**Background**

Tilers and home renovators need to cut glazed ceramic tile on site, without power, water or noise. They work on the floor or on a bench, among wet dust and grit. We want a hand-operated score-and-snap tile cutter: it scratches the glaze along a line and then breaks the tile there.

**Goals**

- Cut tiles 6 to 10 mm thick, up to 600 mm long straight across and 400 x 400 mm corner to corner.
- Keep the score within 0.5 mm of the marked line.
- Put 300 N on the glaze for scoring with no more than 60 N at the hand.
- Put 800 N on a 10 mm tile to snap it with no more than 200 N at the hand.
- On straight cuts, go from scoring to snapping without moving the tile or resetting anything.
- Carry the overhang of a wide tile, level, at least 150 mm out from the cutting line on both sides.
- Let the user replace a worn cutter without tools.
- Provide a clamp for a side gauge, which will be sold separately.

**Constraints**

- A user may lean on the handle with 250 N while snapping, anywhere along the cut. Nothing may stay bent.
- Packed for carrying, it covers no more than 950 x 200 mm of floor and weighs no more than 5.5 kg.
- Volume is 30,000 a year.
- It sells in the lower middle of the market, so cost matters more than refinement, but it must not feel like a throwaway.
- The maker produces light metal and plastic hand tools. There is no welding shop, and no machine that can mill along the length of a piece this long. Assembly is by hand with simple fixtures.

## Design

**What the tile asks for**

Scoring needs a straight path and 300 N. Snapping needs 800 N, a hard line under the score and something soft on either side of it. The 250 N misuse load sizes the frame. With the breaking leverage chosen below, about 5.2:1, it becomes 250 x 5.2 = 1,300 N on the tile and 1,300 - 250 = 1,050 N lifting the guide.

**Two rails over a narrow bed**

The cutting head runs on rails above the tile. One 18 mm rail would be as stiff as two of 15 mm and weigh 28% less, but the head could roll around it and carry the wheel off the line. I use two 15 mm rails, 50 mm apart, with the wheel between them.

At mid-span each rail takes 525 N over 768 mm. The moment is 525 x 768 / 4 = 101,000 Nmm, and over a section modulus of 331 mm³ that gives 304 MPa. Drawn C45 yields at about 500 MPa. Rails of 12 mm would see 594 MPa and stay bent. The pair weighs 2.2 kg, almost half of the whole cutter.

A bed wide enough to carry the overhang would be at least 300 mm across, against the 200 mm allowed. The base is therefore 149 mm wide, and two arms swing out of recesses in its sides. Their tops rise to the level of the tile's underside, 23 mm above the floor.

**One lever for wheel and breaker**

A separate snapping tool would mean moving the tile, so one lever does both jobs. The hand pushes at 335 mm from the pivot. The wheel's stem stands 18 mm behind the pivot, and the breaker hangs from a pin 59 mm behind it.

With the stem at its working height, the wheel's horizontal arm is 38 mm on a 6 mm tile and 43 mm on a 10 mm one. The leverage is then 8.2:1 to 7.0:1. For the breaker it is 5.1:1 to 5.2:1. A breaker hinge nearer the pivot would gain force, but the stem stands there.

The wheel must not hold the breaker off the tile. One answer is to raise the wheel by hand before each snap, which the brief rules out for straight cuts. Instead the wheel runs off the tile into a gap in the fence, where the head stops. When the lever comes down, the wheel sinks into the gap and the breaker lands on the tile. While scoring, the breaker hangs 5.1 to 7.1 mm above the glaze.

The rails alone give 48EI/L³ = 110 N/mm at mid-span. With the base's own bending I estimate 75 N/mm. Scoring a 6 mm tile at 300 N then lifts the pivot about 3.5 mm and still leaves some 2.5 mm under the breaker.

**Breaking over the ridge**

A ridge runs along the bed and on into the fence's gap, so the tile is carried to its end. Sponge strips beside it lie flush with its top. The breaker is an arch that touches the tile about 25 mm either side of the score. The strips give, the ridge does not, and the tile cracks over it.

**The base as one casting**

With no welding and no long milling, the bed, ridge, fence, scale, pivot lugs and seats come from one die-casting in A380. At this volume the die is justified. It asks for draft, fairly even walls, mostly 2.5 to 2.8 mm thick, and ribs in place of thickness. Up to seven long ribs carry the snapping load. Only the small threads are machined. Six push-in rubber feet stand 1 mm proud of the cast ones.

**A head that needs no bearings**

Each rail carries a moulded acetal slide, a closed sleeve with 0.2 mm of play on the diameter. Acetal runs dry on chromed steel, so there is no oil to hold grit. Each slide has a stub shaft, and the two stubs meet inside the tool holder to form its pivot, with a loose 10 x 30 mm steel pin splinting them.

The holder is die-cast. Its side faces are milled and its holes machined after casting, because their play moves the wheel sideways. The breaker is die-cast too, and hangs on a coiled spring pin.

The lever screws into the holder, and its tip clamps the stem against the far wall of its socket. One thread thus fixes the handle, sets the wheel's height and releases the wheel. The stem is bar steel with a flat that keeps the wheel in line.

The lever is a 10 mm rod of hardened 42CrMo4. At the holder's mouth it works at 250 x 271 / 98 = 690 MPa, against a yield of about 1,000 MPa. A smooth guide bore ahead of the thread takes much of the bending before it reaches the thread.

At the grip's inner end the lever carries a hand guard, a disc of glass-filled nylon 86 mm across, whose neck is pushed into the grip. It is round because the lever may lock at any turn. When someone leans on the handle, the guard lands on both rails with its centre √((43 + 7.5)² - 25²) = 44 mm above their axes. Less 11 mm for the grip and 7.5 mm for the rail, that leaves 25 mm for the fingers. On a 10 mm tile snapped with 800 N at mid-span, I estimate that the guard still clears the rails by 6 mm. A steeper lever would make room too, but it would lean the stem back and leave the wheel short of the fence's gap.

**Ends, arms and small pieces**

The end supports are moulded in glass-filled nylon. Blind sockets trap the rails, and crush ribs take up the tolerance. Two thread-forming screws hold each support from below against a pull of up to 1,050 N. The arms use the same nylon, with disc springs under the pivot screws to give steady friction. The grip is TPE, and the gauge clamp's knob is moulded over a thumb screw.

The carbide wheel, its axle, the pins, screws, disc springs and rubber feet are bought.

**Putting it together**

1. Fit the feet, strips, arms and gauge clamp to the base.
2. Pin the breaker to the holder, then close the two slides on it over the pivot pin.
3. Pass the rails through the slides and push on the supports.
4. Set this frame on the base and drive four screws from below.
5. Fit the wheel and axle to the stem, stake the axle and drop the stem into its socket.
6. Press the grip on the lever, slide the hand guard up from the threaded end and push its neck into the grip. Lock the stem with the lever.

**Check against the brief**

- **Tile size: met.** The clear bed is 683 mm, against 600 mm straight and 566 mm on the diagonal. The wheel starts more than 40 mm before a 600 mm tile and ends past the fence's face. The breaker reaches tiles of 6 to 10 mm.
- **Score within 0.5 mm: to be tested.** Under pressure the side play is 0.1 mm at the rails, 0.1 mm at the holder's faces and 0.05 mm at the wheel, 0.25 mm each way. Unloaded, the head can also roll, which uses up the rest of the allowance or more. The user should set the wheel down on the mark with light pressure. If the score still strays too far, the slides and holder need closer fits.
- **Scoring force: not shown.** Pressing takes 300 / 7.0 = 43 N at worst, against 60, but the push against the wheel's drag and the slides' friction comes on top. Both must be worked out; if the total is over 60 N, the slides need less friction or the lever more length.
- **Snapping force: met at the fence,** where straight cuts are snapped: 800 / 5.1 = 157 N, against 200. Further back the frame gives more and the lever sinks lower, so that is to be tested. If the guard lands before 800 N, the frame must be stiffer.
- **No resetting on straight cuts: met.** A diagonal cut snapped further back needs the stem raised after scoring. That is the price of a fixed wheel.
- **Overhang: met.** With an arm square to the bed, its crest is 66 + 126 = 192 mm from the line, against 150.
- **Cutter change without tools: met.** One turn of the lever frees the stem. The axle is staked, so the spare is a stem with its wheel.
- **Gauge clamp: provided;** its hold on the gauge is to be tested.
- **250 N on the handle: to be tested.** On paper the rails pass, and so does the lever at the holder's mouth; its thread, the supports and the slides still have to be worked out. I estimate 140 MPa in the base, close to the yield of A380, so a closer sum must clear it or its ribs be thickened. Without the hand guard, the rails would bow about 10 mm at mid-span and the grip would sink an estimated 75 mm in all. On a 6 mm tile the grip starts only about 70 mm above the rails, so that sink would crush the fingers round it against them. The guard lands first and keeps 25 mm free. On such a tile it lands at about 110 N, when the breaker already bears with 110 x 5.2 = 570 N. Whether the frame springs back isn't shown, and it will feel soft: if users take that for a throwaway, the rails and base must be stiffer.
- **Floor area: met,** 837 x 149 mm with the arms folded and the head parked mid-way, against 950 x 200.
- **Mass: met,** at an estimated 4.7 kg, against 5.5.
- **Wet dust and grit: to be tested** on the slides. The disc springs and breaker pin are only blackened and the wheel's axle is bare, so they need rustproof steel.
- **Cost: not costed,** which must be done before release. The volume suits the dies and moulds, and little is machined.

design.py (build123d, millimetres) builds the pieces and their assembly, and ends with product, the parts list, where each made piece names the folder of its shop programs. Its other words: bodies: what moves as one, the first standing still; joins: how the copies of a body hold; joints: a tree, each at 0 in the pose drawn; after: joints that move first; holds_by: the pair that keeps a setting, or hand, or load; flexible: thin and springy; stops: copies that meet at the end of a range; order: each copy with the way it comes from, and how far; show: about six seconds of the product at work; set: formed after fitting; comes_out: pulls right out; carries: the load of its use; yearly: how many are made in a year; spec: the ratings, loads, sizes and flows of such a product. Part 1 of 2:

FILE: design.py
from functools import cache
from math import acos, atan2, cos, degrees, hypot, radians, sin, tan

from build123d import *


PLAY = 0.2  # running clearance of moulded pieces
M4_D, M4_PITCH, M5_D, M5_PITCH = 4, 0.7, 5, 0.8  # threads of the arm pivots and the gauge clamp

# Base
BED, PARTING, RIM = 21, 5, 2  # heights of the bed, the skirt's ledge and its lower edge
SKIRT_SLOPE, LEDGE, DRAFT = 10, 0.5, 3
BASE_END, BASE_W, BASE_CORNER, WAIST = 415, 71, 36, 53
BED_EDGE = [(-BASE_END, 59), (-137, 68), (-110, WAIST), (60, 51), (87, BASE_W), (BASE_END, BASE_W)]
FOOT_X, FOOT_Y = 387, 28  # the corner feet lie beyond these
LUG_X, LUG_CORNER, LUG_END, LUG_Z = 31, 55, 90, PARTING
POCKET_Y, POCKET_DEPTH = 42, 11
POCKETS = [[(-349, POCKET_Y), (-269, POCKET_Y), (-250, 56), (-349, 53)],
           [(-241, POCKET_Y), (-128, POCKET_Y), (-157, 59), (-223, 57)],
           [(77, POCKET_Y), (156, POCKET_Y), (180, 61), (99, 61)],
           [(184, POCKET_Y), (289, POCKET_Y), (289, 61), (208, 61)]]
HANG_HOLE, HANG_D = (382, -46), 10
WALL, POCKET_WALL, ROOT_R = 2.8, 2.5, 1
RIB_TIP, RIB_DRAFT, RIB_Z = 2, 2, RIM
CROSS_RIB_XS, CROSS_RIB_Z = (-280, -170, -60, 30, 120, 210), 9
# Long ribs bear the snapping load anywhere on the stroke: their places across the bed, start and end
LONG_RIBS = [((-22, 0, 22), -BASE_END - WALL, BASE_END + WALL), ((-11, 11), CROSS_RIB_XS[0], CROSS_RIB_XS[-1]), ((-41, 41), -340, 280)]
# Push-in rubber feet stand proud of the cast ones; the middle pair bears when the bed bows
PAD_D, PAD_PROUD, PAD_STEM_D, PAD_STEM_L, PAD_HOLE = 12, 1, 7.2, 6, 7
PADS = [(x, side * y) for x, y in ((-365, 48), (65, 22), (365, 48)) for side in (-1, 1)]

# Cushion strips, ridge and fence
STRIP_L, STRIP_W, STRIP_CORNER, STRIP_X, STRIP_Y = 650, 25, 2, -24, 19
STRIP_T, SEAT_DEPTH = 3, 1
RIDGE_W, RIDGE_Z = 8, BED - SEAT_DEPTH + STRIP_T
FENCE_X, FENCE_W, FENCE_Z, GAP_W, GAP_FLOOR_W = 305, 26, 33.5, 18, 12
GAP_L, RIDGE_END = 18, FENCE_X + 10  # the ridge runs on into a slightly longer gap, to carry the tile while the wheel runs off it
WINDOW_Y, WINDOW_W = -58.5, 14
FENCE_ROOMS = [(15, 8.5), (46, 42)]  # middle and length
BACK_RIB_X, BACK_RIB_Y, BACK_RIB_W, BACK_RIB_L, BACK_RIB_Z = 328, -14, 4, 98, 37.5
TICK_PITCH, TICK_FIRST, TICK_LAST, TICK_SHORT, TICK_LONG = 5, 15, 65, 5, 9

# Rails and end supports: a support's origin is on the bed, under the mouths of its sockets
RAIL_D, RAIL_Y, RAIL_Z, SUPPORT_X, BOSS_D = 15, 25, 85, 384, 22
SOCKET_DEPTH, END_PLAY, LEAD_IN = 15, 2, 1
CRUSH_D, CRUSH_R = 14.9, 0.8  # four ribs in each socket grip the rail
PEG_D, PEG_H, PEG_PLAY = 10, 3, 0.1  # a peg under each support centres it on the ridge
RAIL_L, RAIL_H = 2 * (SUPPORT_X + SOCKET_DEPTH) - END_PLAY, RAIL_Z - BED
# Outlines from front to back: depth, horn radius, horn top, half the foot, saddle
HORN_ROWS = [(-7, 12.6, 76.4, 45, 50), (1, 12.3, 76, 44.5, 49.5), (9, 11.9, 75.5, 43, 49), (16, 11, 73.5, 38.5, 48.5),
             (21.5, 8.8, 69.5, 32, 48), (24.5, 6.2, 65, 27, 47.5), (26, 3.5, 60, 23, 47)]
FRONT_W, FRONT_ROWS = 45, [(0, -6, 10), (100, 4, 4.5)]  # height, depth in the middle and at the side
SUPPORT_WALL, SUPPORT_RIB, FOOT_H = 2.5, 2.2, 22
HORN_POCKETS = [[(16.5, FOOT_H), (36, FOOT_H), (RAIL_Y, 42)], [(38, FOOT_H + 1), (35, 60), (26.5, 44)],
                [(RAIL_Y, 46), (30, 54), (20, 54)], [(11.2, FOOT_H), (14.2, FOOT_H), (23.5, 44), (15, 60)]]
SCOOP, SCOOP_FLOOR = [(-9, FOOT_H), (9, FOOT_H), (9.5, 57), (-9.5, 57)], 23.5
SHIELD_X, SHIELD_BOW = 15, 130
SHIELDS = [(29, 33, 23, 38, 18, -1), (31, 28, 22, 33, 15, 4)]  # depth, tip y and z, crown, foot y and z
SHIELD_ROOM, SHIELD_CORE_Z = (27.5, 27, 21, 34, 14, 6), 28.8
FOOT_ROOM_W, FOOT_ROOM_FRONT, FOOT_ROOM_BACK = 37, (-2, 7.5), (27, 15)  # depth in the middle and at the side
BOLT_X, BOLT_Y, BOLT_SEAT_Z, BOLT_L = 12, 22, 13, 25
PEG_XS = (-SUPPORT_X - BOLT_X, SUPPORT_X + BOLT_X)
BOLTS = [(x, y) for x in PEG_XS for y in (-BOLT_Y, BOLT_Y)]

# Slides: the origin is the main pivot
HEAD_X, HUB_R, SLIDE_IN, SLIDE_OUT, SLIDE_FLAT, RING_D = 74, 25.5, 13, 36.5, 16.5, 26
SLIDE_CROWN, SLIDE_STEP, SLIDE_BROW, SLIDE_CHIN = 19.5, (22, 18), 29, 31
# The trunnions butt to set the rails' pitch, a dog on each keys it to the other, and a loose steel pin splints them
TRUNNION_D, TRUNNION_PLAY, JOURNAL_L, DOG_L, PIVOT_D, PIVOT_L = 18, 0.1, 5, 3, 10, 30
JOURNAL_R, PIVOT_HOLE, PIVOT_SEAT = (TRUNNION_D - TRUNNION_PLAY) / 2, PIVOT_D + 0.1, PIVOT_L / 2 + PLAY
SLIDE_WALL, SLEEVE_WALL, SLIDE_RIB, SLIDE_RIB_ANGLES = 2, 1.6, 1.8, (55, 125, 235, 305)

# Tool holder: the origin is the main pivot, and the lever points along -x
LEVER_ANGLE, HOLDER_L, HOLDER_TOP, HOLDER_BOTTOM, HOLDER_TAIL = 27, 65, 8.5, -23.5, 8.5
HOLDER_SIDE, THRUST_R, THRUST_Y, THRUST_STOCK = 12.5, 23, SLIDE_IN - PLAY / 2, 0.6  # milled faces run on the slides
NOSE, NOSE_R = (31, -8), 6  # the forked nose meets the far support when the wheel is in the fence's gap
HOLDER_FRONT = NOSE[0] + NOSE_R + 1
HINGE, HINGE_D, HINGE_L = (-59, -18.5), 5, 18
HINGE_FREE, HINGE_WALL, EYE_D = 5.25, 0.8, 5.4  # an ISO 8750 pin of two thin coils, tight in the holder and free in the breaker's eye
LINK_SLOT_Z, LINK_SLOT_L = -8.5, 20
CHAMBER_W, CHAMBER_H, CHAMBER_X, ROOF_X = 18, 44, -10.5, 9
ATTIC_X, ATTIC_FRONT, ATTIC_REAR = -44, (7.4, 7.5, 20), (6, 8.5, 11)  # half width, floor, roof
BELLY, BELLY_Z = [(-24.5, 8), (-50, 6.6)], -8
MOUTH_D = 11.5
GUIDE_D, GUIDE_DEPTH, TAP_DEPTH, TAP_DRILL = 10.2, 24, 42, 8.5  # the lever's bore

# Lever, breaker and scoring stem
LEVER_D, LEVER_L, GRIP_D, GRIP_L = 10, 361, 22, 106
LEVER_PITCH, POINT_D, POINT_L, THREAD_L, KNURL_L = 1.5, 7.5, 4, 20, 25
CUP_D, CUP_RIM_D, CUP_DEPTH = 5, 5.6, 1.5  # the cup point bites the stem's flat at any height
GRIP_DEPTH, GRIP_BORE = 100, 9.7
# The hand guard lands on both rails before the fingers do; its neck sits in the grip
GUARD_D, GUARD_T, GUARD_NECK_D, GUARD_NECK_L = 86, 3, 14, 12
BREAKER_W, BREAKER_T, BREAKER_DROP, BREAKER_H, RECESS_DEPTH = 52, 17, 54, 25, 6
ARCH_R, ARCH_FOOT, ARCH_H, LINK_W, LINK_T, BREAKER_LEAN = 11, 5, 14, 12, 7, 9
STEM_X, STEM_D, TIP_D, TIP_Z, TAPER_Z, WHEEL_D = -18, 10, 5.4, -2.4, 16, 6
FORK_R, FORK_ANGLE = 2.2, 15  # the fork is round about the axle, so it clears the tile at any lean
STEM_L, STEM_FLAT, STEM_PLAY, GROOVE_DEPTH, GROOVE_ANGLE, KEY_R = 78.5, 3.5, 0.1, 1.8, 60, 4.2
SLIT_W, SLIT_Z, WHEEL_T, AXLE_D, AXLE_L, STAKE_D = 1.6, 4.5, 1.5, 2, 5, 1.6
LEVER_TIP = STEM_X - STEM_FLAT
# For carrying, the stem is let down until the wheel rests on the ridge
STEM_DROP = (RAIL_Z - RIDGE_Z - WHEEL_D / 2 - STEM_X * sin(radians(LEVER_ANGLE))) / cos(radians(LEVER_ANGLE))
# For work it is raised until the wheel is on the ridge while the breaker stands on the strips: at the end of the score
# the wheel then sinks into the fence's gap, and the breaker lands on the tile
STEM_WORK = 12.5
# Its top level with the socket's high edge (the low edge for tiles under 8 mm), the wheel clears the glaze
# while the breaker presses further back, as on a diagonal cut
STEM_HIGH = 20

# Swing arms: the origin is on the floor under the pivot, and the arm points along -x
ARM_X, ARM_Y, ARM_ANGLE, ARM_L, ARM_W = 54, 66, 19, 156, 13
ARM_TOP, ARM_KNEE, ARM_FORK, ARM_CREST, ARM_HEEL, ARM_NOSE = 18.5, -72, -78, -126, -146, 20.5
ARM_LIP = 4 - ARM_L
ARM_SLOTS = [[(ARM_FORK + 4, 9), (-7, 9), (-7, 15), (ARM_FORK + 4, 15.5)],
             [(ARM_LIP, 14.3), (-104, 17), (-104, 18.6), (ARM_CREST, 20), (ARM_LIP, 18)],
             [(-ARM_L - 2, 8), (ARM_LIP, 8), (ARM_LIP, 3), (ARM_HEEL, 3), (ARM_FORK, 8.5), (ARM_FORK, 16.2), (-100, 15.2), (-ARM_L - 2, 11)]]
TREAD_X, TREAD_PITCH, TREAD_COUNT = -150, 5, 4
SPIGOT_D, SPIGOT_H = 9, 6
SHOULDER_D, SHOULDER_L, ARM_THREAD_L = 5, 6, 8  # the pivot screw's shoulder seats on the boss
SPRING_D, SPRING_BORE, SPRING_T, SPRING_FREE, SPRING_FITTED = 10, 5.2, 0.25, 0.55, 0.4  # DIN 2093 C 10
SPRING_COUNT = 3  # in series on each pivot, to take up its tolerances
ARM_HEAD_Z = LUG_Z + SPIGOT_H + SHOULDER_L
ARM_SEAT = ARM_HEAD_Z - SPRING_COUNT * SPRING_FITTED

# Gauge clamp
CLAMP_X, CLAMP_Y, KNOB_L, KNOB_W, KNOB_H, WING_T, WING_H = 333, -46, 32, 13, 13, 4, 9
COLLAR_D, COLLAR_H, CLAMP_SCREW_L = 10, 1.5, 10

UP = (Align.CENTER, Align.CENTER, Align.MIN)
DOWN = (Align.CENTER, Align.CENTER, Align.MAX)


def flare(height, angle):
    return height * tan(radians(angle))


def both_sides(points):
    return [*points, *[(x, -y) for x, y in reversed(points)]]


def tangent_point(centre, radius, point, side):
    """Where a line from point touches a circle."""
    dx, dy = point[0] - centre[0], point[1] - centre[1]
    angle = atan2(dy, dx) + side * acos(radius / hypot(dx, dy))
    return centre[0] + radius * cos(angle), centre[1] + radius * sin(angle)


def bed_outline(grow):
    with BuildSketch() as plan:
        Polygon(*both_sides(BED_EDGE)[::-1], align=None)
        fillet([v for v in plan.vertices() if abs(v.X) < BASE_END - 1], 6)
        fillet([v for v in plan.vertices() if abs(v.X) > BASE_END - 1], BASE_CORNER)
        if grow:
            offset(amount=grow)
    return plan.sketch


def pocket_outlines(grow=0):
    with BuildSketch() as plan:
        for corners in POCKETS:
            Polygon(*corners, align=None)
        fillet(plan.vertices(), 1.5)
        if grow:
            offset(amount=grow)
        mirror(about=Plane.XZ)
    return plan.sketch


@cache
def fence_block():
    """The fence, whose ends carry on the slope of the skirt."""
    with BuildPart() as fence:
        for z in (BED - WALL - 1, FENCE_Z):
            with BuildSketch(Plane.XY.offset(z)), Locations((FENCE_X + FENCE_W / 2, 0)):
                Rectangle(FENCE_W - 2 * flare(z - BED, DRAFT), 2 * (BASE_W - flare(z - BED, SKIRT_SLOPE)))
        loft(ruled=True)
    return fence.part


def ridge():
    start = STRIP_X - STRIP_L / 2
    with BuildPart() as crest:
        with BuildSketch(Plane.XY.offset(BED)), Locations(((start + RIDGE_END) / 2, 0)):
            SlotOverall(RIDGE_END - start, RIDGE_W)
        extrude(amount=RIDGE_Z - BED, taper=45)
        fillet(crest.edges().group_by(Axis.Z)[-1], 3)
    return crest.part


def fence_gap():
    """The notch for the wheel and for a tile's corner, with a chamfered rim."""
    with BuildPart() as gap:
        for z, length, width in ((BED, GAP_L - 1, GAP_FLOOR_W), (FENCE_Z - 1, GAP_L, GAP_W - 1), (FENCE_Z, GAP_L + 1, GAP_W + 1)):
            with BuildSketch(Plane.XY.offset(z)), Locations((FENCE_X, 0)):
                RectangleRounded(2 * length, width, width / 3)
        loft(ruled=True)
    return gap.part


@cache
def base_outside():
    skirt = flare(BED - PARTING, SKIRT_SLOPE)
    with BuildPart() as base:
        with BuildSketch(Plane.XY.offset(PARTING)):
            add(bed_outline(skirt))
        extrude(amount=BED - PARTING, taper=SKIRT_SLOPE)
        with BuildSketch(Plane.XY.offset(BED)):
            add(pocket_outlines())
        extrude(amount=-POCKET_DEPTH, taper=DRAFT, mode=Mode.SUBTRACT)
        fillet(base.faces().sort_by(Axis.Z)[-1].edges(), 0.8)
        # The band under the ledge, which widens into a lug for each arm
        with BuildSketch(Plane.XY.offset(PARTING)):
            add(bed_outline(skirt + LEDGE))
            side = BASE_W + skirt + LEDGE
            Polygon(*both_sides([(LUG_END + 10, side), (LUG_CORNER, side), (LUG_X, WAIST)]), align=None)
        extrude(amount=PAD_PROUD - PARTING, taper=2)
        # The rim is raised between the feet
        with BuildSketch(Plane.XZ):
            for x0, x1 in ((-FOOT_X, LUG_X), (LUG_END, FOOT_X)):
                Polygon((x0 - RIM, -RIM), (x1 + RIM, -RIM), (x1 - RIM, RIM), (x0 + RIM, RIM), align=None)
        extrude(amount=2 * BASE_W, both=True, mode=Mode.SUBTRACT)
        with BuildSketch(Plane.YZ):
            Trapezoid(2 * (FOOT_Y + RIM), 2 * RIM, 45)
        extrude(amount=2 * BASE_END, both=True, mode=Mode.SUBTRACT)
        # Pivot bosses for the arms
        with Locations((ARM_X, ARM_Y, LUG_Z), (ARM_X, -ARM_Y, LUG_Z)):
            Cone(SPIGOT_D / 2, SPIGOT_D / 2 - PLAY, SPIGOT_H, align=UP)
        # Seats for the strips and for the supports' pegs
        with BuildSketch(Plane.XY.offset(BED)), Locations((STRIP_X, STRIP_Y), (STRIP_X, -STRIP_Y)):
            RectangleRounded(STRIP_L + 1, STRIP_W + 1, STRIP_CORNER)
        extrude(amount=-SEAT_DEPTH, taper=SKIRT_SLOPE, mode=Mode.SUBTRACT)
        with Locations(*[(x, 0, BED) for x in PEG_XS]):
            Cone((PEG_D + PEG_PLAY) / 2 - PLAY, (PEG_D + PEG_PLAY) / 2, PEG_H + 0.5, align=DOWN, mode=Mode.SUBTRACT)
        # Fence with its back rib, the clamp's boss, the wheel's gap, the breaking ridge and the scale
        add(fence_block())
        with BuildSketch(Plane.XY.offset(FENCE_Z)), Locations((BACK_RIB_X, BACK_RIB_Y)):
            RectangleRounded(BACK_RIB_W, BACK_RIB_L, 1)
        extrude(amount=BACK_RIB_Z - FENCE_Z, taper=DRAFT)
        with Locations((CLAMP_X, CLAMP_Y, BED)):
            Cone(COLLAR_D / 2 + 0.8, COLLAR_D / 2, BACK_RIB_Z - BED, align=UP)
        add(fence_gap(), mode=Mode.SUBTRACT)
        add(ridge())
        with BuildSketch(Plane.XY.offset(FENCE_Z)):
            for y in range(TICK_FIRST, TICK_LAST + 1, TICK_PITCH):
                with Locations((FENCE_X, y), (FENCE_X, -y)):
                    Rectangle(2 * (TICK_SHORT if y % (2 * TICK_PITCH) else TICK_LONG), 0.8)
        extrude(amount=-0.4, taper=SKIRT_SLOPE, mode=Mode.SUBTRACT)
    return base.part


def rib_section(foot):
    """A rib from the height foot up to the bed's underside, with rounded roots."""
    top = BED - WALL
    root = RIB_TIP / 2 + flare(top - foot, RIB_DRAFT)
    half = [(RIB_TIP / 2, foot), (root, top), (root + 2, top), (root + 2, top + 1)]
    with BuildSketch() as rib:
        Polygon(*half, *[(-x, z) for x, z in reversed(half)], align=None)
        fillet([v for v in rib.vertices() if v.Y == top and abs(v.X) < root + 1], ROOT_R)
    return rib.sketch


def fence_hollow():
    """The fence is hollow, and has a window in its face."""
    floor, rise = Plane.XY.offset(BED - WALL - 1), FENCE_Z - BED + 1
    with BuildPart() as room:
        with BuildSketch(floor):
            for y, length in FENCE_ROOMS:
                with Locations((FENCE_X + FENCE_W / 2, y), (FENCE_X + FENCE_W / 2, -y)):
                    RectangleRounded(FENCE_W - 2 * WALL, length, 2)
            with Locations(*[(FENCE_X + (GAP_L + FENCE_W) / 2, side * GAP_W / 2) for side in (-1, 1)]):
                RectangleRounded(FENCE_W - GAP_L - 4.5, GAP_W - 5, 1.2)
            with Locations((FENCE_X, WINDOW_Y)):
                Rectangle(FENCE_W / 2, WINDOW_W)
        extrude(amount=rise, taper=DRAFT)
        add(fence_block(), mode=Mode.INTERSECT)
    return room.part


@cache
def base_hollow():
    """The room under the bed, between ribs and bosses."""
    with BuildPart() as room:
        with BuildSketch():
            add(bed_outline(flare(BED, SKIRT_SLOPE) - WALL))
        extrude(amount=BED - WALL, taper=SKIRT_SLOPE)
        with BuildSketch(Plane.XY.offset(BED - WALL)):
            add(pocket_outlines(POCKET_WALL))
        extrude(amount=WALL - POCKET_WALL - POCKET_DEPTH, taper=DRAFT, mode=Mode.SUBTRACT)
        fillet(room.faces().sort_by(Axis.Z)[-1].edges(), ROOT_R)
        for ys, start, end in LONG_RIBS:
            with BuildSketch(Plane.YZ.offset(start)), Locations(*[(y, 0) for y in ys]):
                add(rib_section(RIB_Z))
            extrude(amount=end - start, mode=Mode.SUBTRACT)
        with BuildSketch(Plane.XZ), Locations(*[(x, 0) for x in CROSS_RIB_XS]):
            add(rib_section(CROSS_RIB_Z))
        extrude(amount=BASE_W + WALL, both=True, mode=Mode.SUBTRACT)
        add(fence_hollow())
        with Locations(*[(x, y, BOLT_SEAT_Z) for x, y in BOLTS]):
            Cone(6.3, 6.6, BED - BOLT_SEAT_Z, align=UP, mode=Mode.SUBTRACT)
            Cone(6.5, 6, BOLT_SEAT_Z, align=DOWN)
            Cone(3.4, 3, BED - BOLT_SEAT_Z, align=UP)
        with Locations(*[(x, 0, BED) for x in PEG_XS]):
            Cone(PEG_D / 2 + 2, PEG_D / 2 + 2.4, PEG_H + WALL, align=DOWN, mode=Mode.SUBTRACT)
        with Locations(*[(x, y, RIB_Z) for x, y in PADS]):
            Cone(PAD_HOLE / 2 + 2, PAD_HOLE / 2 + 2.7, BED - RIB_Z, align=UP, mode=Mode.SUBTRACT)
            Cone(PAD_HOLE / 2, PAD_HOLE / 2 - 0.7, BED - WALL - RIB_Z, align=UP)
        with Locations((*HANG_HOLE, BED - WALL)):
            Cone(HANG_D / 2 + PLAY, HANG_D / 2, WALL, align=UP)
        with Locations((CLAMP_X, CLAMP_Y, BED - WALL)):
            Cone(3.5, 3, BACK_RIB_Z - CLAMP_SCREW_L - BED + WALL + 1, align=UP)
    return room.part


@cache
def base_casting():
    with BuildPart() as base:
        add(base_outside())
        add(base_hollow(), mode=Mode.SUBTRACT)
    return base.part


def make_base():
    with BuildPart() as base:
        add(base_casting())
        with Locations((ARM_X, ARM_Y), (ARM_X, -ARM_Y)):
            Cylinder(M4_D / 2, BED, align=UP, mode=Mode.SUBTRACT)
        with Locations((CLAMP_X, CLAMP_Y, BED - WALL)):
            Cylinder(M5_D / 2, BED, align=UP, mode=Mode.SUBTRACT)
    return base.part


def make_strip():
    with BuildPart() as strip:
        with BuildSketch():
            RectangleRounded(STRIP_L, STRIP_W, STRIP_CORNER)
        extrude(amount=STRIP_T)
    return strip.part


def make_pad():
    with BuildPart() as pad:
        Cylinder(PAD_D / 2, RIB_Z, align=UP)
        fillet(pad.edges().sort_by(Axis.Z)[0], 1)
        Cylinder(PAD_STEM_D / 2, RIB_Z + PAD_STEM_L, align=UP)
    return pad.part


def horns(wall=0):
    """The support's two horns and saddle, domed toward the back (+x); with wall, the room inside."""
    with BuildPart() as body:
        for depth, radius, top, foot, saddle in HORN_ROWS[:-1] if wall else HORN_ROWS:
            r, z = radius - wall, top - radius
            shoulder = tangent_point((RAIL_Y, z), r, (foot - wall, 0), 1)
            with BuildSketch(Plane.YZ.offset(depth - wall * max(depth, 0) / 40)):
                with BuildLine():
                    Line((foot - wall, 0), shoulder)
                    ThreePointArc(shoulder, (RAIL_Y, z + r), (RAIL_Y - r, z))
                    mirror(about=Plane.YZ)
                    Spline((r - RAIL_Y, z), (0, saddle - wall), (RAIL_Y - r, z), tangents=((0, -1), (0, 1)))
                    Line((wall - foot, 0), (foot - wall, 0))
                make_face()
        loft()
    return body.part


def shield(depth, tip_y, tip_z, crown, foot_y, foot_z):
    """A raised, bowed plate on the support's back."""
    with BuildPart() as plate:
        with BuildSketch(Plane.YZ.offset(SHIELD_X)):
            with BuildLine():
                ThreePointArc((tip_y, tip_z), (0, crown), (-tip_y, tip_z))
                Polyline((-tip_y, tip_z), (-foot_y, foot_z), (foot_y, foot_z), (tip_y, tip_z))
            make_face()
        extrude(amount=depth - SHIELD_X + 1, taper=2)
        with Locations((depth - SHIELD_BOW, 0)):
            Cylinder(SHIELD_BOW, RAIL_H, align=UP, rotation=(0, 0, 180), mode=Mode.INTERSECT)
    return plate.part

@cache
def support_front():
    """All that lies before the support's bowed, leaning front."""
    with BuildPart() as front:
        for z, middle, side in FRONT_ROWS:
            with BuildSketch(Plane.XY.offset(z)):
                with BuildLine():
                    ThreePointArc((side, -FRONT_W), (middle, 0), (side, FRONT_W))
                    Polyline(*both_sides([(side, FRONT_W), (side, 2 * FRONT_W), (-FRONT_W, 2 * FRONT_W)]))
                make_face()
        loft(ruled=True)
    return front.part


def rail_socket():
    """A socket along z, with crush ribs and a lead-in."""
    floor = (RAIL_D + PLAY / 2) / 2
    with BuildPart() as socket:
        Cone(floor + flare(SOCKET_DEPTH, 0.55), floor, SOCKET_DEPTH, align=UP)
        with PolarLocations(CRUSH_D / 2 + CRUSH_R, 4, 45):
            Cylinder(CRUSH_R, SOCKET_DEPTH, align=UP, mode=Mode.SUBTRACT)
        Cone(floor + LEAD_IN / 2, floor - LEAD_IN / 2, 2 * LEAD_IN, align=UP)
    return socket.part

@cache
def support_pockets():
    """Rail sockets, the scoop for the stem, and the pockets between the crossed ribs."""
    nose = FRONT_ROWS[0][1]
    face = Plane.YZ.offset(nose)
    with BuildPart() as pockets:
        with BuildSketch(face) as window:
            for corners in HORN_POCKETS:
                Polygon(*corners, align=None)
            fillet(window.vertices(), 0.8)
            with Locations((RAIL_Y, RAIL_H)):
                Circle(RAIL_D / 2 - 0.7)
            mirror(about=Plane.YZ)
        extrude(amount=SHIELDS[0][0] - nose, taper=0.7)
        add(horns(SUPPORT_WALL) + shield(*SHIELD_ROOM), mode=Mode.INTERSECT)
        with BuildSketch(face) as scoop:
            Polygon(*SCOOP, align=None)
            fillet(scoop.vertices().group_by(Axis.Y)[0], 5)
        extrude(amount=SCOOP_FLOOR - nose, taper=1)
        with BuildSketch(Plane.YZ.offset(SCOOP_FLOOR - 1.5)), Locations((0, SHIELD_CORE_Z)):
            RectangleRounded(16.8, 12.4, 4.4)
        extrude(amount=6, taper=2)
        with Locations(Plane.YZ), Locations((RAIL_Y, RAIL_H), (-RAIL_Y, RAIL_H)):
            add(rail_socket())
    return pockets.part


@cache
def support_hollow():
    """The room in the support's foot, round two screw bosses and the peg's post."""
    with BuildPart() as room:
        with BuildSketch() as lens:
            with BuildLine():
                back, front = [ThreePointArc((side, -y), (middle, 0), (side, y))
                               for (middle, side), y in ((FOOT_ROOM_BACK, FOOT_ROOM_W), (FOOT_ROOM_FRONT, -FOOT_ROOM_W))]
                Line(back @ 1, front @ 0)
                Line(front @ 1, back @ 0)
            make_face()
            fillet(lens.vertices(), 2)
        extrude(amount=FOOT_H - SUPPORT_RIB, dir=(0, 0, 1), taper=1)
        with BuildSketch(Plane.XY.offset(FOOT_H)), Locations((BOLT_X, 0)):
            with Locations((0, BOLT_Y), (0, -BOLT_Y)):
                Circle(5.7)
                Rectangle(FRONT_W, SUPPORT_RIB)
            Circle(PEG_D / 2 + 0.5)
        extrude(amount=-FOOT_H, taper=0.7, mode=Mode.SUBTRACT)
        with Locations((BOLT_X, BOLT_Y), (BOLT_X, -BOLT_Y)):
            Cone(2.2, 2.05, FOOT_H - SUPPORT_WALL, align=UP)  # pilot for an ST5.5 screw
        with Locations((BOLT_X, 0, -PEG_H)):
            Cone(2.9, 2.6, PEG_H + FOOT_H - SUPPORT_WALL, align=UP)
    return room.part


def support_peg():
    with BuildPart() as peg:
        with Locations((BOLT_X, 0)):
            Cone(PEG_D / 2 - flare(PEG_H, DRAFT), PEG_D / 2, PEG_H, align=DOWN)
    return peg.part


@cache
def support_back():
    with BuildPart() as body:
        add(horns())
        for sizes in SHIELDS:
            add(shield(*sizes))
    return body.part


def rail_bosses():
    with BuildPart() as bosses:
        with BuildSketch(Plane.YZ.offset(7)), Locations((RAIL_Y, RAIL_H), (-RAIL_Y, RAIL_H)):
            Circle(BOSS_D / 2)
        extrude(amount=-7, taper=2)
    return bosses.part


@cache
def make_support():
    with BuildPart() as support:
        add(support_back())
        add(support_front(), mode=Mode.SUBTRACT)
        add(rail_bosses())
        add(support_peg())
        add(support_pockets(), mode=Mode.SUBTRACT)
        add(support_hollow(), mode=Mode.SUBTRACT)
    return support.part


def make_rail():
    with BuildPart() as rail:
        Cylinder(RAIL_D / 2, RAIL_L, rotation=(0, 90, 0))
        chamfer(rail.edges().filter_by(GeomType.CIRCLE), LEAD_IN)
    return rail.part


def slide_section(wall=0):
    """The slide seen along its rail; with wall, the same so much smaller."""
    with BuildSketch() as section:
        with BuildLine():
            chin, brow = (SLIDE_CHIN, 0.4 - SLIDE_FLAT), (SLIDE_BROW, SLIDE_FLAT)
            Polyline(chin, (0, -0.3 - SLIDE_FLAT), (0, HUB_R + 1), (SLIDE_CROWN, HUB_R + 0.5), SLIDE_STEP, brow)
            ThreePointArc(brow, (SLIDE_OUT, -0.5), chin)
        make_face()
        fillet([v for v in section.vertices() if v.X > SLIDE_CROWN + 1], 3.5)
        if wall:
            offset(amount=-wall)
    return section.sketch


@cache
def slide_hollow():
    """Coring between the ribs that tie the hub to the shell, open toward the holder."""
    inner, sleeve = Plane.XZ.offset(-SLIDE_IN), RAIL_D / 2 + SLEEVE_WALL
    with BuildPart() as room:
        with BuildSketch(inner) as cells:
            Circle(HUB_R - SLIDE_WALL)
            Circle(JOURNAL_R, mode=Mode.SUBTRACT)
            for angle in SLIDE_RIB_ANGLES:
                Rectangle(HUB_R, SLIDE_RIB, angle, align=(Align.MIN, Align.CENTER), mode=Mode.SUBTRACT)
            fillet(cells.vertices(), 0.8)
        extrude(amount=SLIDE_IN - SLIDE_OUT, taper=1)
        with BuildSketch(Plane.YZ):
            add(slide_section(SLIDE_WALL))
            with Locations((RAIL_Y, 0)):
                Circle(sleeve, mode=Mode.SUBTRACT)
            Polygon(*both_sides([(RAIL_Y - 1, sleeve - 0.1), (SLIDE_OUT, sleeve + 0.1)])[::-1], align=None, mode=Mode.SUBTRACT)
        extrude(amount=HUB_R, both=True, mode=Mode.INTERSECT)
    return room.part


def slide_bore():
    """The rail's bore, with a lead-in at each mouth."""
    r, mouth = (RAIL_D + PLAY) / 2, HUB_R - 3 * LEAD_IN
    with BuildPart() as bore:
        with BuildSketch(), Locations((0, RAIL_Y)):
            Polygon((HUB_R + 1, 0), (HUB_R + 1, r + LEAD_IN), (mouth, r), (-mouth, r), (-HUB_R - 1, r + LEAD_IN), (-HUB_R - 1, 0), align=None)
        revolve(axis=Axis((0, RAIL_Y, 0), (1, 0, 0)))
    return bore.part


def pivot_seat():
    """The pin's seat, whose floor follows the rail's sleeve."""
    with BuildPart() as seat:
        with BuildSketch(Plane.XZ):
            Circle(PIVOT_HOLE / 2)
        extrude(amount=RAIL_Y, both=True)
        with Locations((0, RAIL_Y)):
            Cylinder(RAIL_Y - PIVOT_SEAT, HUB_R, rotation=(0, 90, 0), mode=Mode.SUBTRACT)
    return seat.part


@cache
def make_slide():
    inner = Plane.XZ.offset(-SLIDE_IN)
    with BuildPart() as ring:
        with BuildSketch(), Locations((RING_D / 2, SLIDE_OUT - 3)):
            Trapezoid(1.2, 8, 88, rotation=180)
        revolve(axis=Axis.Y)
        with BuildSketch(Plane.YZ):
            add(slide_section(0.4))
        extrude(amount=HUB_R, both=True, mode=Mode.SUBTRACT)
    with BuildPart() as slide:
        with BuildSketch(inner):
            Circle(HUB_R)
        extrude(amount=-HUB_R, taper=1)
        with BuildSketch(Plane.YZ):
            add(slide_section())
        extrude(amount=HUB_R + 1, both=True, mode=Mode.INTERSECT)
        add(ring.part, mode=Mode.SUBTRACT)
        add(slide_hollow(), mode=Mode.SUBTRACT)
        with BuildSketch(inner):
            Circle(JOURNAL_R)
        extrude(amount=JOURNAL_L)
        with BuildSketch(inner.offset(JOURNAL_L)):
            Circle(JOURNAL_R)
        extrude(amount=SLIDE_IN - JOURNAL_L + DOG_L / 2, taper=1)
        with BuildSketch(), Locations((TRUNNION_PLAY / 2, 0)):
            lean = flare(DOG_L / 2, DRAFT)
            Polygon((-HUB_R, -DOG_L / 2), (lean, -DOG_L / 2), (-lean, DOG_L / 2), (-HUB_R, DOG_L / 2), align=None)
        extrude(amount=HUB_R, both=True, mode=Mode.SUBTRACT)
        add(pivot_seat(), mode=Mode.SUBTRACT)
        add(slide_bore(), mode=Mode.SUBTRACT)
    return slide.part


@cache
def holder_hollow():
    """The room between the holder's cheeks and under its roof, open to the front."""
    with BuildPart() as attic:
        with BuildSketch(Plane.XZ):
            Polygon((0, ATTIC_FRONT[1]), (0, ATTIC_FRONT[2]), (ATTIC_X, ATTIC_REAR[2]), (ATTIC_X, ATTIC_REAR[1]), align=None)
        extrude(amount=SLIDE_IN, both=True)
        with BuildSketch():
            Polygon(*both_sides([(0, ATTIC_FRONT[0]), (ATTIC_X, ATTIC_REAR[0])]), align=None)
        extrude(amount=HUB_R, mode=Mode.INTERSECT)
        fillet(attic.edges(), ROOT_R)
    with BuildPart() as room:
        for height, floor in ((CHAMBER_H, CHAMBER_X), (3 * HUB_R, ROOF_X)):
            with BuildSketch(Plane.YZ.offset(HOLDER_FRONT)):
                RectangleRounded(CHAMBER_W, height, 3)
            extrude(amount=floor - HOLDER_FRONT, taper=1.5)
        fillet(room.edges().group_by(Axis.X)[0], ROOT_R)
        add(attic.part)
    return room.part


@cache
def holder_belly():
    """The room under the lever's bore, open below."""
    with BuildPart() as room:
        with BuildSketch(Plane.XY.offset(-HUB_R)) as plan:
            Polygon(*both_sides(BELLY), align=None)
            fillet(plan.vertices(), 2)
        extrude(amount=HUB_R + BELLY_Z, taper=DRAFT)
        fillet(room.edges().group_by(Axis.Z)[-1], 0.8)
    return room.part


@cache
def holder_casting():
    top, bottom = (-HOLDER_L, HOLDER_TOP), (-HOLDER_L, HOLDER_BOTTOM)
    apex = [v * HUB_R / (HUB_R - NOSE_R) for v in NOSE]
    with BuildPart() as pads:
        with BuildSketch(Plane.XZ):
            Circle(THRUST_R)
        extrude(amount=HUB_R, both=True)
        with BuildSketch():
            Polygon(*both_sides([(x, THRUST_Y + THRUST_STOCK - flare(abs(x), 1)) for x in (HUB_R, 0, CHAMBER_X - 1)]), align=None)
        extrude(amount=HUB_R, both=True, mode=Mode.INTERSECT)
    with BuildPart() as holder:
        with BuildSketch(Plane.XZ) as side:
            brow, chin = tangent_point((0, 0), HUB_R, top, -1), tangent_point((0, 0), HUB_R, bottom, 1)
            bridge, jaw = [tangent_point((0, 0), HUB_R, apex, way) for way in (1, -1)]
            upper, lower = [tangent_point(NOSE, NOSE_R, apex, way) for way in (1, -1)]
            with BuildLine():
                Polyline(brow, top, bottom, chin)
                RadiusArc(chin, jaw, -HUB_R)
                Line(jaw, lower)
                RadiusArc(lower, upper, -NOSE_R)
                Line(upper, bridge)
                RadiusArc(bridge, brow, -HUB_R)
            make_face()
            fillet(side.vertices().group_by(Axis.X)[0], 3)
        extrude(amount=SLIDE_IN, both=True)
        with BuildSketch():
            Polygon(*both_sides([(HOLDER_FRONT, HOLDER_SIDE - flare(HOLDER_FRONT, 1)), (0, HOLDER_SIDE), (-HOLDER_L - 1, HOLDER_TAIL)]), align=None)
        extrude(amount=2 * HUB_R, both=True, mode=Mode.INTERSECT)
        fillet([e for e in holder.edges() if abs(e.center().Y) > 5 and e.bounding_box().min.X < -1], 2)
        add(pads.part)
        add(holder_hollow(), mode=Mode.SUBTRACT)
        # Slot for the breaker's link
        with BuildSketch(Plane.YZ.offset(-HOLDER_L)), Locations((0, -HUB_R)):
            RectangleRounded(LINK_T + 1, 2 * (HUB_R + LINK_SLOT_Z), 2)
        extrude(amount=LINK_SLOT_L, taper=1.5, mode=Mode.SUBTRACT)
        add(holder_belly(), mode=Mode.SUBTRACT)
    return holder.part


def stem_outline(play=0):
    """Round, with a flat toward the lever and three V-grooves; with play, the socket, whose keys enter them."""
    r = STEM_D / 2
    with BuildSketch() as outline:
        Circle(r + play / 2)
        with PolarLocations(r - GROOVE_DEPTH + play, 3, -90, 270):
            Polygon((0, 0), (r, -flare(r, GROOVE_ANGLE / 2)), (r, flare(r, GROOVE_ANGLE / 2)), align=None, mode=Mode.SUBTRACT)
        if play:
            Circle(KEY_R)
        with Locations((-STEM_FLAT - play / 2, 0)):
            Rectangle(STEM_D, STEM_D, align=(Align.MAX, Align.CENTER), mode=Mode.SUBTRACT)
    return outline.sketch


def make_holder():
    with BuildPart() as holder:
        add(holder_casting())
        Box(3 * HOLDER_L, 2 * THRUST_Y, 3 * HUB_R, mode=Mode.INTERSECT)
        with BuildSketch(Plane.XZ):
            Circle(TRUNNION_D / 2)
            with Locations(HINGE):
                Circle(HINGE_D / 2)
        extrude(amount=SLIDE_IN, both=True, mode=Mode.SUBTRACT)
        with BuildSketch(), Locations((STEM_X, 0)):
            add(stem_outline(STEM_PLAY))
        extrude(amount=HUB_R + 1, both=True, mode=Mode.SUBTRACT)
        # The lever's guide bore and M10 thread
        for diameter, depth in ((GUIDE_D, GUIDE_DEPTH), (LEVER_D, TAP_DEPTH), (TAP_DRILL, HOLDER_L + STEM_X)):
            with BuildSketch(Plane.YZ.offset(-HOLDER_L)):
                Circle(diameter / 2)
            extrude(amount=depth, mode=Mode.SUBTRACT)
        with Locations(Plane.YZ.offset(-HOLDER_L)):
            Cone(MOUTH_D / 2, 0, MOUTH_D / 2, align=UP, mode=Mode.SUBTRACT)
    return holder.part


@cache
def breaker_casting():
    sole, tip = -BREAKER_DROP, BREAKER_W / 2
    with BuildSketch() as wings:
        with BuildLine():
            ThreePointArc((tip, sole + 3), (0, sole + BREAKER_H), (-tip, sole + 3))
            Polyline((tip, sole + 3), (tip, sole), (ARCH_R, sole + ARCH_FOOT))
            Polyline((-tip, sole + 3), (-tip, sole), (-ARCH_R, sole + ARCH_FOOT))
            ThreePointArc((ARCH_R, sole + ARCH_FOOT), (0, sole + ARCH_H), (-ARCH_R, sole + ARCH_FOOT))
        make_face()
        fillet(wings.vertices(), 1)
    with BuildPart() as breaker:
        with BuildSketch(Plane.YZ):
            add(wings.sketch)
            with Locations((0, LINK_W)):
                Rectangle(LINK_T, LINK_W - sole - BREAKER_H + 3, align=(Align.CENTER, Align.MAX))
        extrude(amount=BREAKER_T / 2, taper=2)
        with BuildSketch(Plane.XZ):
            Circle(LINK_W / 2)
            Polygon((LINK_W / 2, 0), (0, 0), (0, sole - 1), (BREAKER_T, sole - 1), (BREAKER_T, sole + BREAKER_H), (LINK_W / 2, sole + BREAKER_H + 6), align=None)
        extrude(amount=BREAKER_W, both=True, mode=Mode.INTERSECT)
        with BuildSketch(Plane.YZ.offset(BREAKER_T / 2)) as recess:
            add(wings.sketch)
            offset(amount=-WALL, kind=Kind.INTERSECTION)
            fillet(recess.vertices(), 0.8)
        extrude(amount=-RECESS_DEPTH, taper=DRAFT, mode=Mode.SUBTRACT)
        mirror(about=Plane.YZ)
    return breaker.part


def make_breaker():
    with BuildPart() as breaker:
        add(breaker_casting())
        Cylinder(EYE_D / 2, LINK_W, rotation=(90, 0, 0), mode=Mode.SUBTRACT)
    return breaker.part


@cache
def stem_blank():
    """The stem before its axle is fitted; the origin is the axle."""
    r, apex = STEM_D / 2, (0, -FORK_R / sin(radians(FORK_ANGLE)))
    with BuildPart() as stem:
        with BuildSketch(Plane.XZ):
            Polygon((0, TIP_Z), (TIP_D / 2, TIP_Z), (r, TAPER_Z), (r, STEM_L), (0, STEM_L), align=None)
        revolve(axis=Axis.Z)
        with BuildSketch(Plane.XY.offset(-r)):
            add(stem_outline())
        extrude(amount=STEM_L + r, mode=Mode.INTERSECT)
        with BuildSketch(Plane.XZ) as fork:
            wide = flare(STEM_L + r - apex[1], FORK_ANGLE)
            Polygon(apex, (wide, STEM_L + r), (-wide, STEM_L + r), align=None)
            fillet(fork.vertices().sort_by(Axis.Y)[0], FORK_R)
        extrude(amount=STEM_D, both=True, mode=Mode.INTERSECT)
        with Locations((0, 0, SLIT_Z)):
            Box(STEM_D, SLIT_W, STEM_D, align=DOWN, mode=Mode.SUBTRACT)
        Cylinder(AXLE_D / 2, STEM_D, rotation=(90, 0, 0), mode=Mode.SUBTRACT)
    return stem.part


def make_stem():
    """The axle slips into its reamed hole, and both cheeks are staked over its ends."""
    with BuildPart() as stem:
        add(stem_blank())
        for side in (Plane.XZ, Plane.ZX):
            with BuildSketch(side.offset(AXLE_L / 2)):
                Circle(AXLE_D / 2 + 0.1)
                Circle(STAKE_D / 2, mode=Mode.SUBTRACT)
            extrude(amount=0.4)
    return stem.part


def make_wheel():
    bore, rim, side = AXLE_D / 2 + 0.02, WHEEL_D / 2, WHEEL_T / 2
    with BuildPart() as wheel:
        with BuildSketch():
            Polygon(*both_sides([(rim - 0.6, side), (bore, side)]), (rim, 0), align=None)
        revolve(axis=Axis.Y)
    return wheel.part


def make_lever():
    """The origin is the cup point that clamps the stem; the M10 thread follows it, and a knurl holds the grip."""
    r, point, rim = LEVER_D / 2, POINT_D / 2, CUP_RIM_D / 2
    with BuildPart() as lever:
        with BuildSketch(Plane.XZ):
            Polygon((0, CUP_DEPTH), (CUP_D / 2, 0), (rim, 0), (point, point - rim), (point, POINT_L), (r, POINT_L + r - point),
                    (r, LEVER_L - 1), (r - 1, LEVER_L), (0, LEVER_L), align=None)
        revolve(axis=Axis.Z)
    return lever.part


def make_grip():
    with BuildPart() as grip:
        Cylinder(GRIP_D / 2, GRIP_L, align=UP)
        fillet(grip.edges().sort_by(Axis.Z)[-1], GRIP_D / 2 - 1)
        fillet(grip.edges().sort_by(Axis.Z)[0], 1)
        Cylinder(GRIP_BORE / 2, GRIP_DEPTH, align=UP, mode=Mode.SUBTRACT)
        Cylinder(GUARD_NECK_D / 2 - PLAY, GUARD_NECK_L + 0.5, align=UP, mode=Mode.SUBTRACT)
    return grip.part


def make_guard():
    """A disc with a neck; the origin is on the face that meets the grip."""
    bore = (LEVER_D + PLAY) / 2
    with BuildPart() as guard:
        Cylinder(GUARD_D / 2, GUARD_T, align=DOWN)
        fillet(guard.edges().filter_by(GeomType.CIRCLE), 1)
        Cone(GUARD_NECK_D / 2, GUARD_NECK_D / 2 - 0.1, GUARD_NECK_L, align=UP)
        with Locations((0, 0, -GUARD_T)):
            Cone(bore + 0.1, bore, GUARD_T + GUARD_NECK_L, align=UP, mode=Mode.SUBTRACT)
    return guard.part


@cache
def arm_pivot_bore():
    """Seats for the base's boss and the disc springs, and the screw's hole."""
    with BuildPart() as bore:
        with BuildSketch(Plane.XZ):
            low, high = SPIGOT_D / 2 + 0.1, LUG_Z + SPIGOT_H + 0.5
            hole, seat = (SHOULDER_D + PLAY) / 2, SPRING_D / 2 + PLAY
            Polygon((0, LUG_Z), (low, LUG_Z), (low - PLAY, high), (hole + 0.1, high), (hole, ARM_SEAT),
                    (seat, ARM_SEAT), (seat + 0.1, ARM_TOP), (0, ARM_TOP), align=None)
        revolve(axis=Axis.Z)
    return bore.part


@cache
def make_arm():
    half, tip = ARM_W / 2, -ARM_L
    with BuildPart() as arm:
        with BuildSketch(Plane.XZ) as side:
            Polygon((half + 1, LUG_Z), (half + 1, ARM_TOP), (ARM_KNEE, ARM_TOP), (ARM_CREST, RIDGE_Z),
                    (tip, ARM_NOSE), (tip, 0), (ARM_HEEL, 0), (ARM_FORK, LUG_Z), align=None)
            fillet([v for v in side.vertices() if ARM_HEEL + 1 < v.X < 0], 100)
        extrude(amount=half, taper=1)
        # Lightening slots, and the fork that lets the upper limb give under a tile
        with BuildSketch(Plane.XZ.offset(half)) as slots:
            for corners in ARM_SLOTS:
                Polygon(*corners, align=None)
            fillet(slots.vertices(), 0.6)
        extrude(amount=-half, taper=1, mode=Mode.SUBTRACT)
        # Grip grooves
        slope = (RIDGE_Z - ARM_NOSE) / (ARM_CREST - tip)
        treads = [TREAD_X + k * TREAD_PITCH for k in range(TREAD_COUNT)]
        with BuildSketch(Plane.XZ), Locations(*[(x, ARM_NOSE + slope * (x - tip) + 0.2) for x in treads]):
            Circle(0.8)
        extrude(amount=half, mode=Mode.SUBTRACT)
        mirror(about=Plane.XZ)
        with BuildSketch() as plan:
            Rectangle(ARM_L, ARM_W, align=(Align.MAX, Align.CENTER))
            fillet(plan.vertices().group_by(Axis.X)[0], 2)
            Circle(half)
        extrude(amount=RIDGE_Z, mode=Mode.INTERSECT)
        add(arm_pivot_bore(), mode=Mode.SUBTRACT)
    return arm.part


def knob_outside():
    with BuildPart() as knob:
        with BuildSketch():
            Rectangle(KNOB_W, KNOB_L)
        extrude(amount=KNOB_H, taper=1.5)
        fillet(knob.edges().filter_by(Axis.Y).group_by(Axis.Z)[-1], 5)
        fillet([e for e in knob.edges() if abs(e.center().Y) > KNOB_L / 4 and e.center().Z > 1], 1.5)
    return knob.part


def make_thumb_screw():
    with BuildPart() as screw:
        Box(WING_T, KNOB_L, WING_H, align=UP)
        add(knob_outside(), mode=Mode.INTERSECT)
        Cylinder(COLLAR_D / 2, COLLAR_H, align=DOWN)
        Cylinder(M5_D / 2, COLLAR_H + CLAMP_SCREW_L, align=DOWN)
    return screw.part


def make_knob():
    with BuildPart() as knob:
        add(knob_outside())
        Box(WING_T, KNOB_L, WING_H, align=UP, mode=Mode.SUBTRACT)
    return knob.part

def make_screw(diameter, length, head_d, head_h, point=0):
    """A pan head screw with a cross recess."""
    with BuildPart() as screw:
        Cylinder(head_d / 2, head_h, align=UP)
        fillet(screw.edges().sort_by(Axis.Z)[-1], 0.55 * head_h)
        with BuildSketch(Plane.XY.offset(head_h)):
            Rectangle(diameter, 1)
            Rectangle(1, diameter)
        extrude(amount=-0.6 * head_h, mode=Mode.SUBTRACT)
        Cylinder(diameter / 2, length - point, align=DOWN)
        if point:
            with Locations((0, 0, -length)):
                Cone(0.55, diameter / 2, point, align=UP)
    return screw.part


def make_shoulder_screw():
    with BuildPart() as screw:
        add(make_screw(SHOULDER_D, SHOULDER_L, 9.5, 3.2))
        Cylinder(M4_D / 2, SHOULDER_L + ARM_THREAD_L, align=DOWN)
    return screw.part


def make_disc_spring():
    """Drawn free, so that it stands in what lies under it by its preload."""
    inner, outer, top = SPRING_BORE / 2, SPRING_D / 2, SPRING_FREE / 2
    with BuildPart() as spring:
        with BuildSketch(Plane.XZ):
            Polygon((outer, -top), (outer, SPRING_T - top), (inner, top), (inner, top - SPRING_T), align=None)
        revolve(axis=Axis.Z)
    return spring.part


def make_pin(diameter, length):
    with BuildPart() as pin:
        Cylinder(diameter / 2, length, align=UP)
        chamfer(pin.edges().filter_by(GeomType.CIRCLE), diameter / 10)
    return pin.part


def make_spring_pin():
    with BuildPart() as pin:
        add(make_pin(HINGE_FREE, HINGE_L))
        Cylinder(HINGE_FREE / 2 - HINGE_WALL, HINGE_L, align=UP, mode=Mode.SUBTRACT)
    return pin.part


def across(length):
    """Lays a pin along y, centred."""
    return Location((0, length / 2, 0), (90, 0, 0))

HEAD = Location((HEAD_X, 0, RAIL_Z))
HOLDER = HEAD * Rot(0, LEVER_ANGLE, 0)
BREAKER = HOLDER * Pos(HINGE[0], 0, HINGE[1]) * Rot(0, -LEVER_ANGLE - BREAKER_LEAN, 0)
STEM = HOLDER * Pos(STEM_X, 0, -STEM_DROP)
LEVER = HOLDER * Location((LEVER_TIP, 0, 0), (0, -90, 0))
ARMS = [Location((ARM_X, side * ARM_Y, 0), (0, 0, -side * ARM_ANGLE)) for side in (-1, 1)]
STACK = [Location((0, 0, ARM_HEAD_Z - SPRING_FREE / 2 - k * SPRING_FITTED), (180 * k, 0, 0)) for k in range(SPRING_COUNT)]
CLAMP = Location((CLAMP_X, CLAMP_Y, BACK_RIB_Z + COLLAR_H))

if __name__ == "__main__":
    strip, pad, rail, spring = make_strip(), make_pad(), make_rail(), make_disc_spring()
    arm_screw, support_screw = make_shoulder_screw(), make_screw(5.5, BOLT_L, 10.4, 4.5, 4.4)
    assembly = Compound(children=[
        Location() * make_base(),  # Base-1
        *[Location((x, y, 0)) * pad for x, y in PADS],  # Rubber foot
        *[Location((STRIP_X, y, BED - SEAT_DEPTH)) * strip for y in (-STRIP_Y, STRIP_Y)],  # Cushion strip
        Location((-SUPPORT_X, 0, BED), (0, 0, 180)) * make_support(),  # End support-1
        Location((SUPPORT_X, 0, BED)) * make_support(),  # End support-2
        *[Location((x, y, BOLT_SEAT_Z), (180, 0, 0)) * support_screw for x, y in BOLTS],  # Support screw
        *[Location((0, y, RAIL_Z)) * rail for y in (-RAIL_Y, RAIL_Y)],  # Rail
        *[HEAD * Rot(0, 0, turn) * make_slide() for turn in (180, 0)],  # Slide
        HEAD * across(PIVOT_L) * make_pin(PIVOT_D, PIVOT_L),  # Pivot pin-1
        HOLDER * make_holder(),  # Tool holder-1
        BREAKER * make_breaker(),  # Breaker-1
        BREAKER * across(HINGE_L) * make_spring_pin(),  # Breaker pin-1
        STEM * make_stem(),  # Scoring stem-1
        STEM * make_wheel(),  # Scoring wheel-1
        STEM * across(AXLE_L) * make_pin(AXLE_D, AXLE_L),  # Wheel axle-1
        LEVER * make_lever(),  # Lever-1
        LEVER * Pos(0, 0, LEVER_L - GRIP_DEPTH) * make_grip(),  # Grip-1
        LEVER * Pos(0, 0, LEVER_L - GRIP_DEPTH) * make_guard(),  # Hand guard-1
        *[place * make_arm() for place in ARMS],  # Swing arm
        *[place * level * spring for place in ARMS for level in STACK],  # Disc spring
        *[place * Pos(0, 0, ARM_HEAD_Z) * arm_screw for place in ARMS],  # Arm screw
        CLAMP * make_thumb_screw(),  # Clamp screw-1
        CLAMP * make_knob(),  # Clamp knob-1
    ])

X, Y, Z = [1, 0, 0], [0, 1, 0], [0, 0, 1]
ALONG_LEVER, ALONG_STEM = list(LEVER.z_axis.direction), list(STEM.z_axis.direction)
RED = "#dc2320 plastic"
UNLOCKED = 360  # one turn of the lever frees the stem
STROKE = [-392, 278.6]  # from support to support
SCORE = [-380, 276]  # the wheel runs from before a 630 mm tile into the fence's gap
TILT = [-18.08, 20.1]  # the hand guard lands on the rails, and the breaker meets them from below
FLIP = [-17.9, 62.9]  # the breaker meets the stem, and the rails
SCORING, SNAPPING = -1.5, -8.1  # the tilts on a 10 mm tile
ROLL = round(degrees(2 / WHEEL_D))  # the wheel's turn for each millimetre
SWING = [-20.2, 136.7]  # an arm meets the skirt

product = {
    "name": "Manual tile cutter, 630 mm",
    "yearly": 30000,
    "pieces": {
        "Base": {"folder": "base", "material": "aluminium A380", "finish": "aluminium"},
        # The strips are soft closed-cell EPDM sponge
        "Cushion strip": {"folder": "strip", "material": "foam", "finish": "black rubber"},
        "End support": {"folder": "support", "material": "PA6-GF30", "finish": RED},
        "Rail": {"folder": "rail", "material": "steel C45", "finish": "chrome"},
        "Slide": {"folder": "slide", "material": "acetal (POM)", "finish": RED},
        "Tool holder": {"folder": "holder", "material": "aluminium A380", "finish": "aluminium",
                        "threads": [{"male": False, "d": LEVER_D, "pitch": LEVER_PITCH, "from": [GUIDE_DEPTH - HOLDER_L, 0, 0], "to": [TAP_DEPTH - HOLDER_L, 0, 0]}]},
        "Breaker": {"folder": "breaker", "material": "aluminium A380", "finish": "aluminium"},
        "Scoring stem": {"folder": "stem", "material": "alloy steel 42CrMo4", "finish": "zinc steel", "set": True},
        "Lever": {"folder": "lever", "material": "alloy steel 42CrMo4", "finish": "zinc steel",
                  "threads": [{"male": True, "d": LEVER_D, "pitch": LEVER_PITCH, "from": [0, 0, POINT_L], "to": [0, 0, POINT_L + THREAD_L]}]},
        "Grip": {"folder": "grip", "material": "TPE", "finish": RED},
        "Hand guard": {"folder": "guard", "material": "PA6-GF30", "finish": RED},
        "Swing arm": {"folder": "arm", "material": "PA6-GF30", "finish": RED},
        "Clamp knob": {"folder": "knob", "material": "PP", "finish": "black plastic"},
        "Support screw": {"bought": f"TAPPING 5.5x{BOLT_L}"},
        "Arm screw": {"bought": f"pan head shoulder screw M4, shoulder {SHOULDER_D} x {SHOULDER_L}, with locking patch", "material": "steel", "finish": "zinc steel",
                      "threads": [{"male": True, "d": M4_D, "pitch": M4_PITCH, "from": [0, 0, -SHOULDER_L], "to": [0, 0, -SHOULDER_L - ARM_THREAD_L]}]},
        "Disc spring": {"bought": f"DIN2093 disc spring {SPRING_D} x {SPRING_BORE} x {SPRING_T}, 50 N", "material": "spring steel", "finish": "blackened steel", "flexible": True},
        "Rubber foot": {"bought": f"push-in rubber foot {PAD_D} x {RIB_Z} for a {PAD_HOLE} mm hole", "material": "rubber EPDM", "finish": "black rubber"},
        "Pivot pin": {"bought": f"ISO2338 {PIVOT_D}x{PIVOT_L}"},
        "Wheel axle": {"bought": f"ISO8734 hardened dowel pin {AXLE_D} x {AXLE_L}", "material": "bearing steel 100Cr6", "finish": "steel"},
        "Breaker pin": {"bought": f"ISO8750 coiled spring pin {HINGE_D} x {HINGE_L}", "material": "spring steel", "finish": "blackened steel", "flexible": True},
        "Scoring wheel": {"bought": f"tungsten carbide scoring wheel {WHEEL_D} x {WHEEL_T}, bore {AXLE_D}", "material": "tungsten carbide", "finish": "steel", "grams": 0.5},
        "Clamp screw": {"bought": f"spade-head thumb screw M5 x {CLAMP_SCREW_L}", "material": "steel", "finish": "zinc steel",
                        "threads": [{"male": True, "d": M5_D, "pitch": M5_PITCH, "from": [0, 0, -COLLAR_H], "to": [0, 0, -COLLAR_H - CLAMP_SCREW_L]}]},
    },
    "bodies": {
        "frame": ["Base-1"],
        "carriage": ["Slide-1", "Slide-2", "Pivot pin-1"],  # the rails keep the slides together
        "holder": ["Tool holder-1", "Breaker pin-1"],
        "lever": ["Lever-1", "Grip-1", "Hand guard-1"],
        "stem": ["Scoring stem-1", "Wheel axle-1"],
        "wheel": ["Scoring wheel-1"],
        "breaker": ["Breaker-1"],
        "near arm": ["Swing arm-1"],
        "far arm": ["Swing arm-2"],
        "clamp": ["Clamp screw-1", "Clamp knob-1"],
    },
    "joins": [
        ["Cushion strip-1", "Base-1", "glue"], ["Cushion strip-2", "Base-1", "glue"],
        *[[f"Rubber foot-{k + 1}", "Base-1", "press"] for k in range(len(PADS))],
        *[[f"Rail-{i}", f"End support-{k}", "press"] for i in (1, 2) for k in (1, 2)],
        ["Breaker pin-1", "Tool holder-1", "press"], ["Scoring stem-1", "Wheel axle-1", "stake"],
        ["Grip-1", "Lever-1", "press"], ["Hand guard-1", "Grip-1", "press"], ["Clamp knob-1", "Clamp screw-1", "overmould"],
    ],
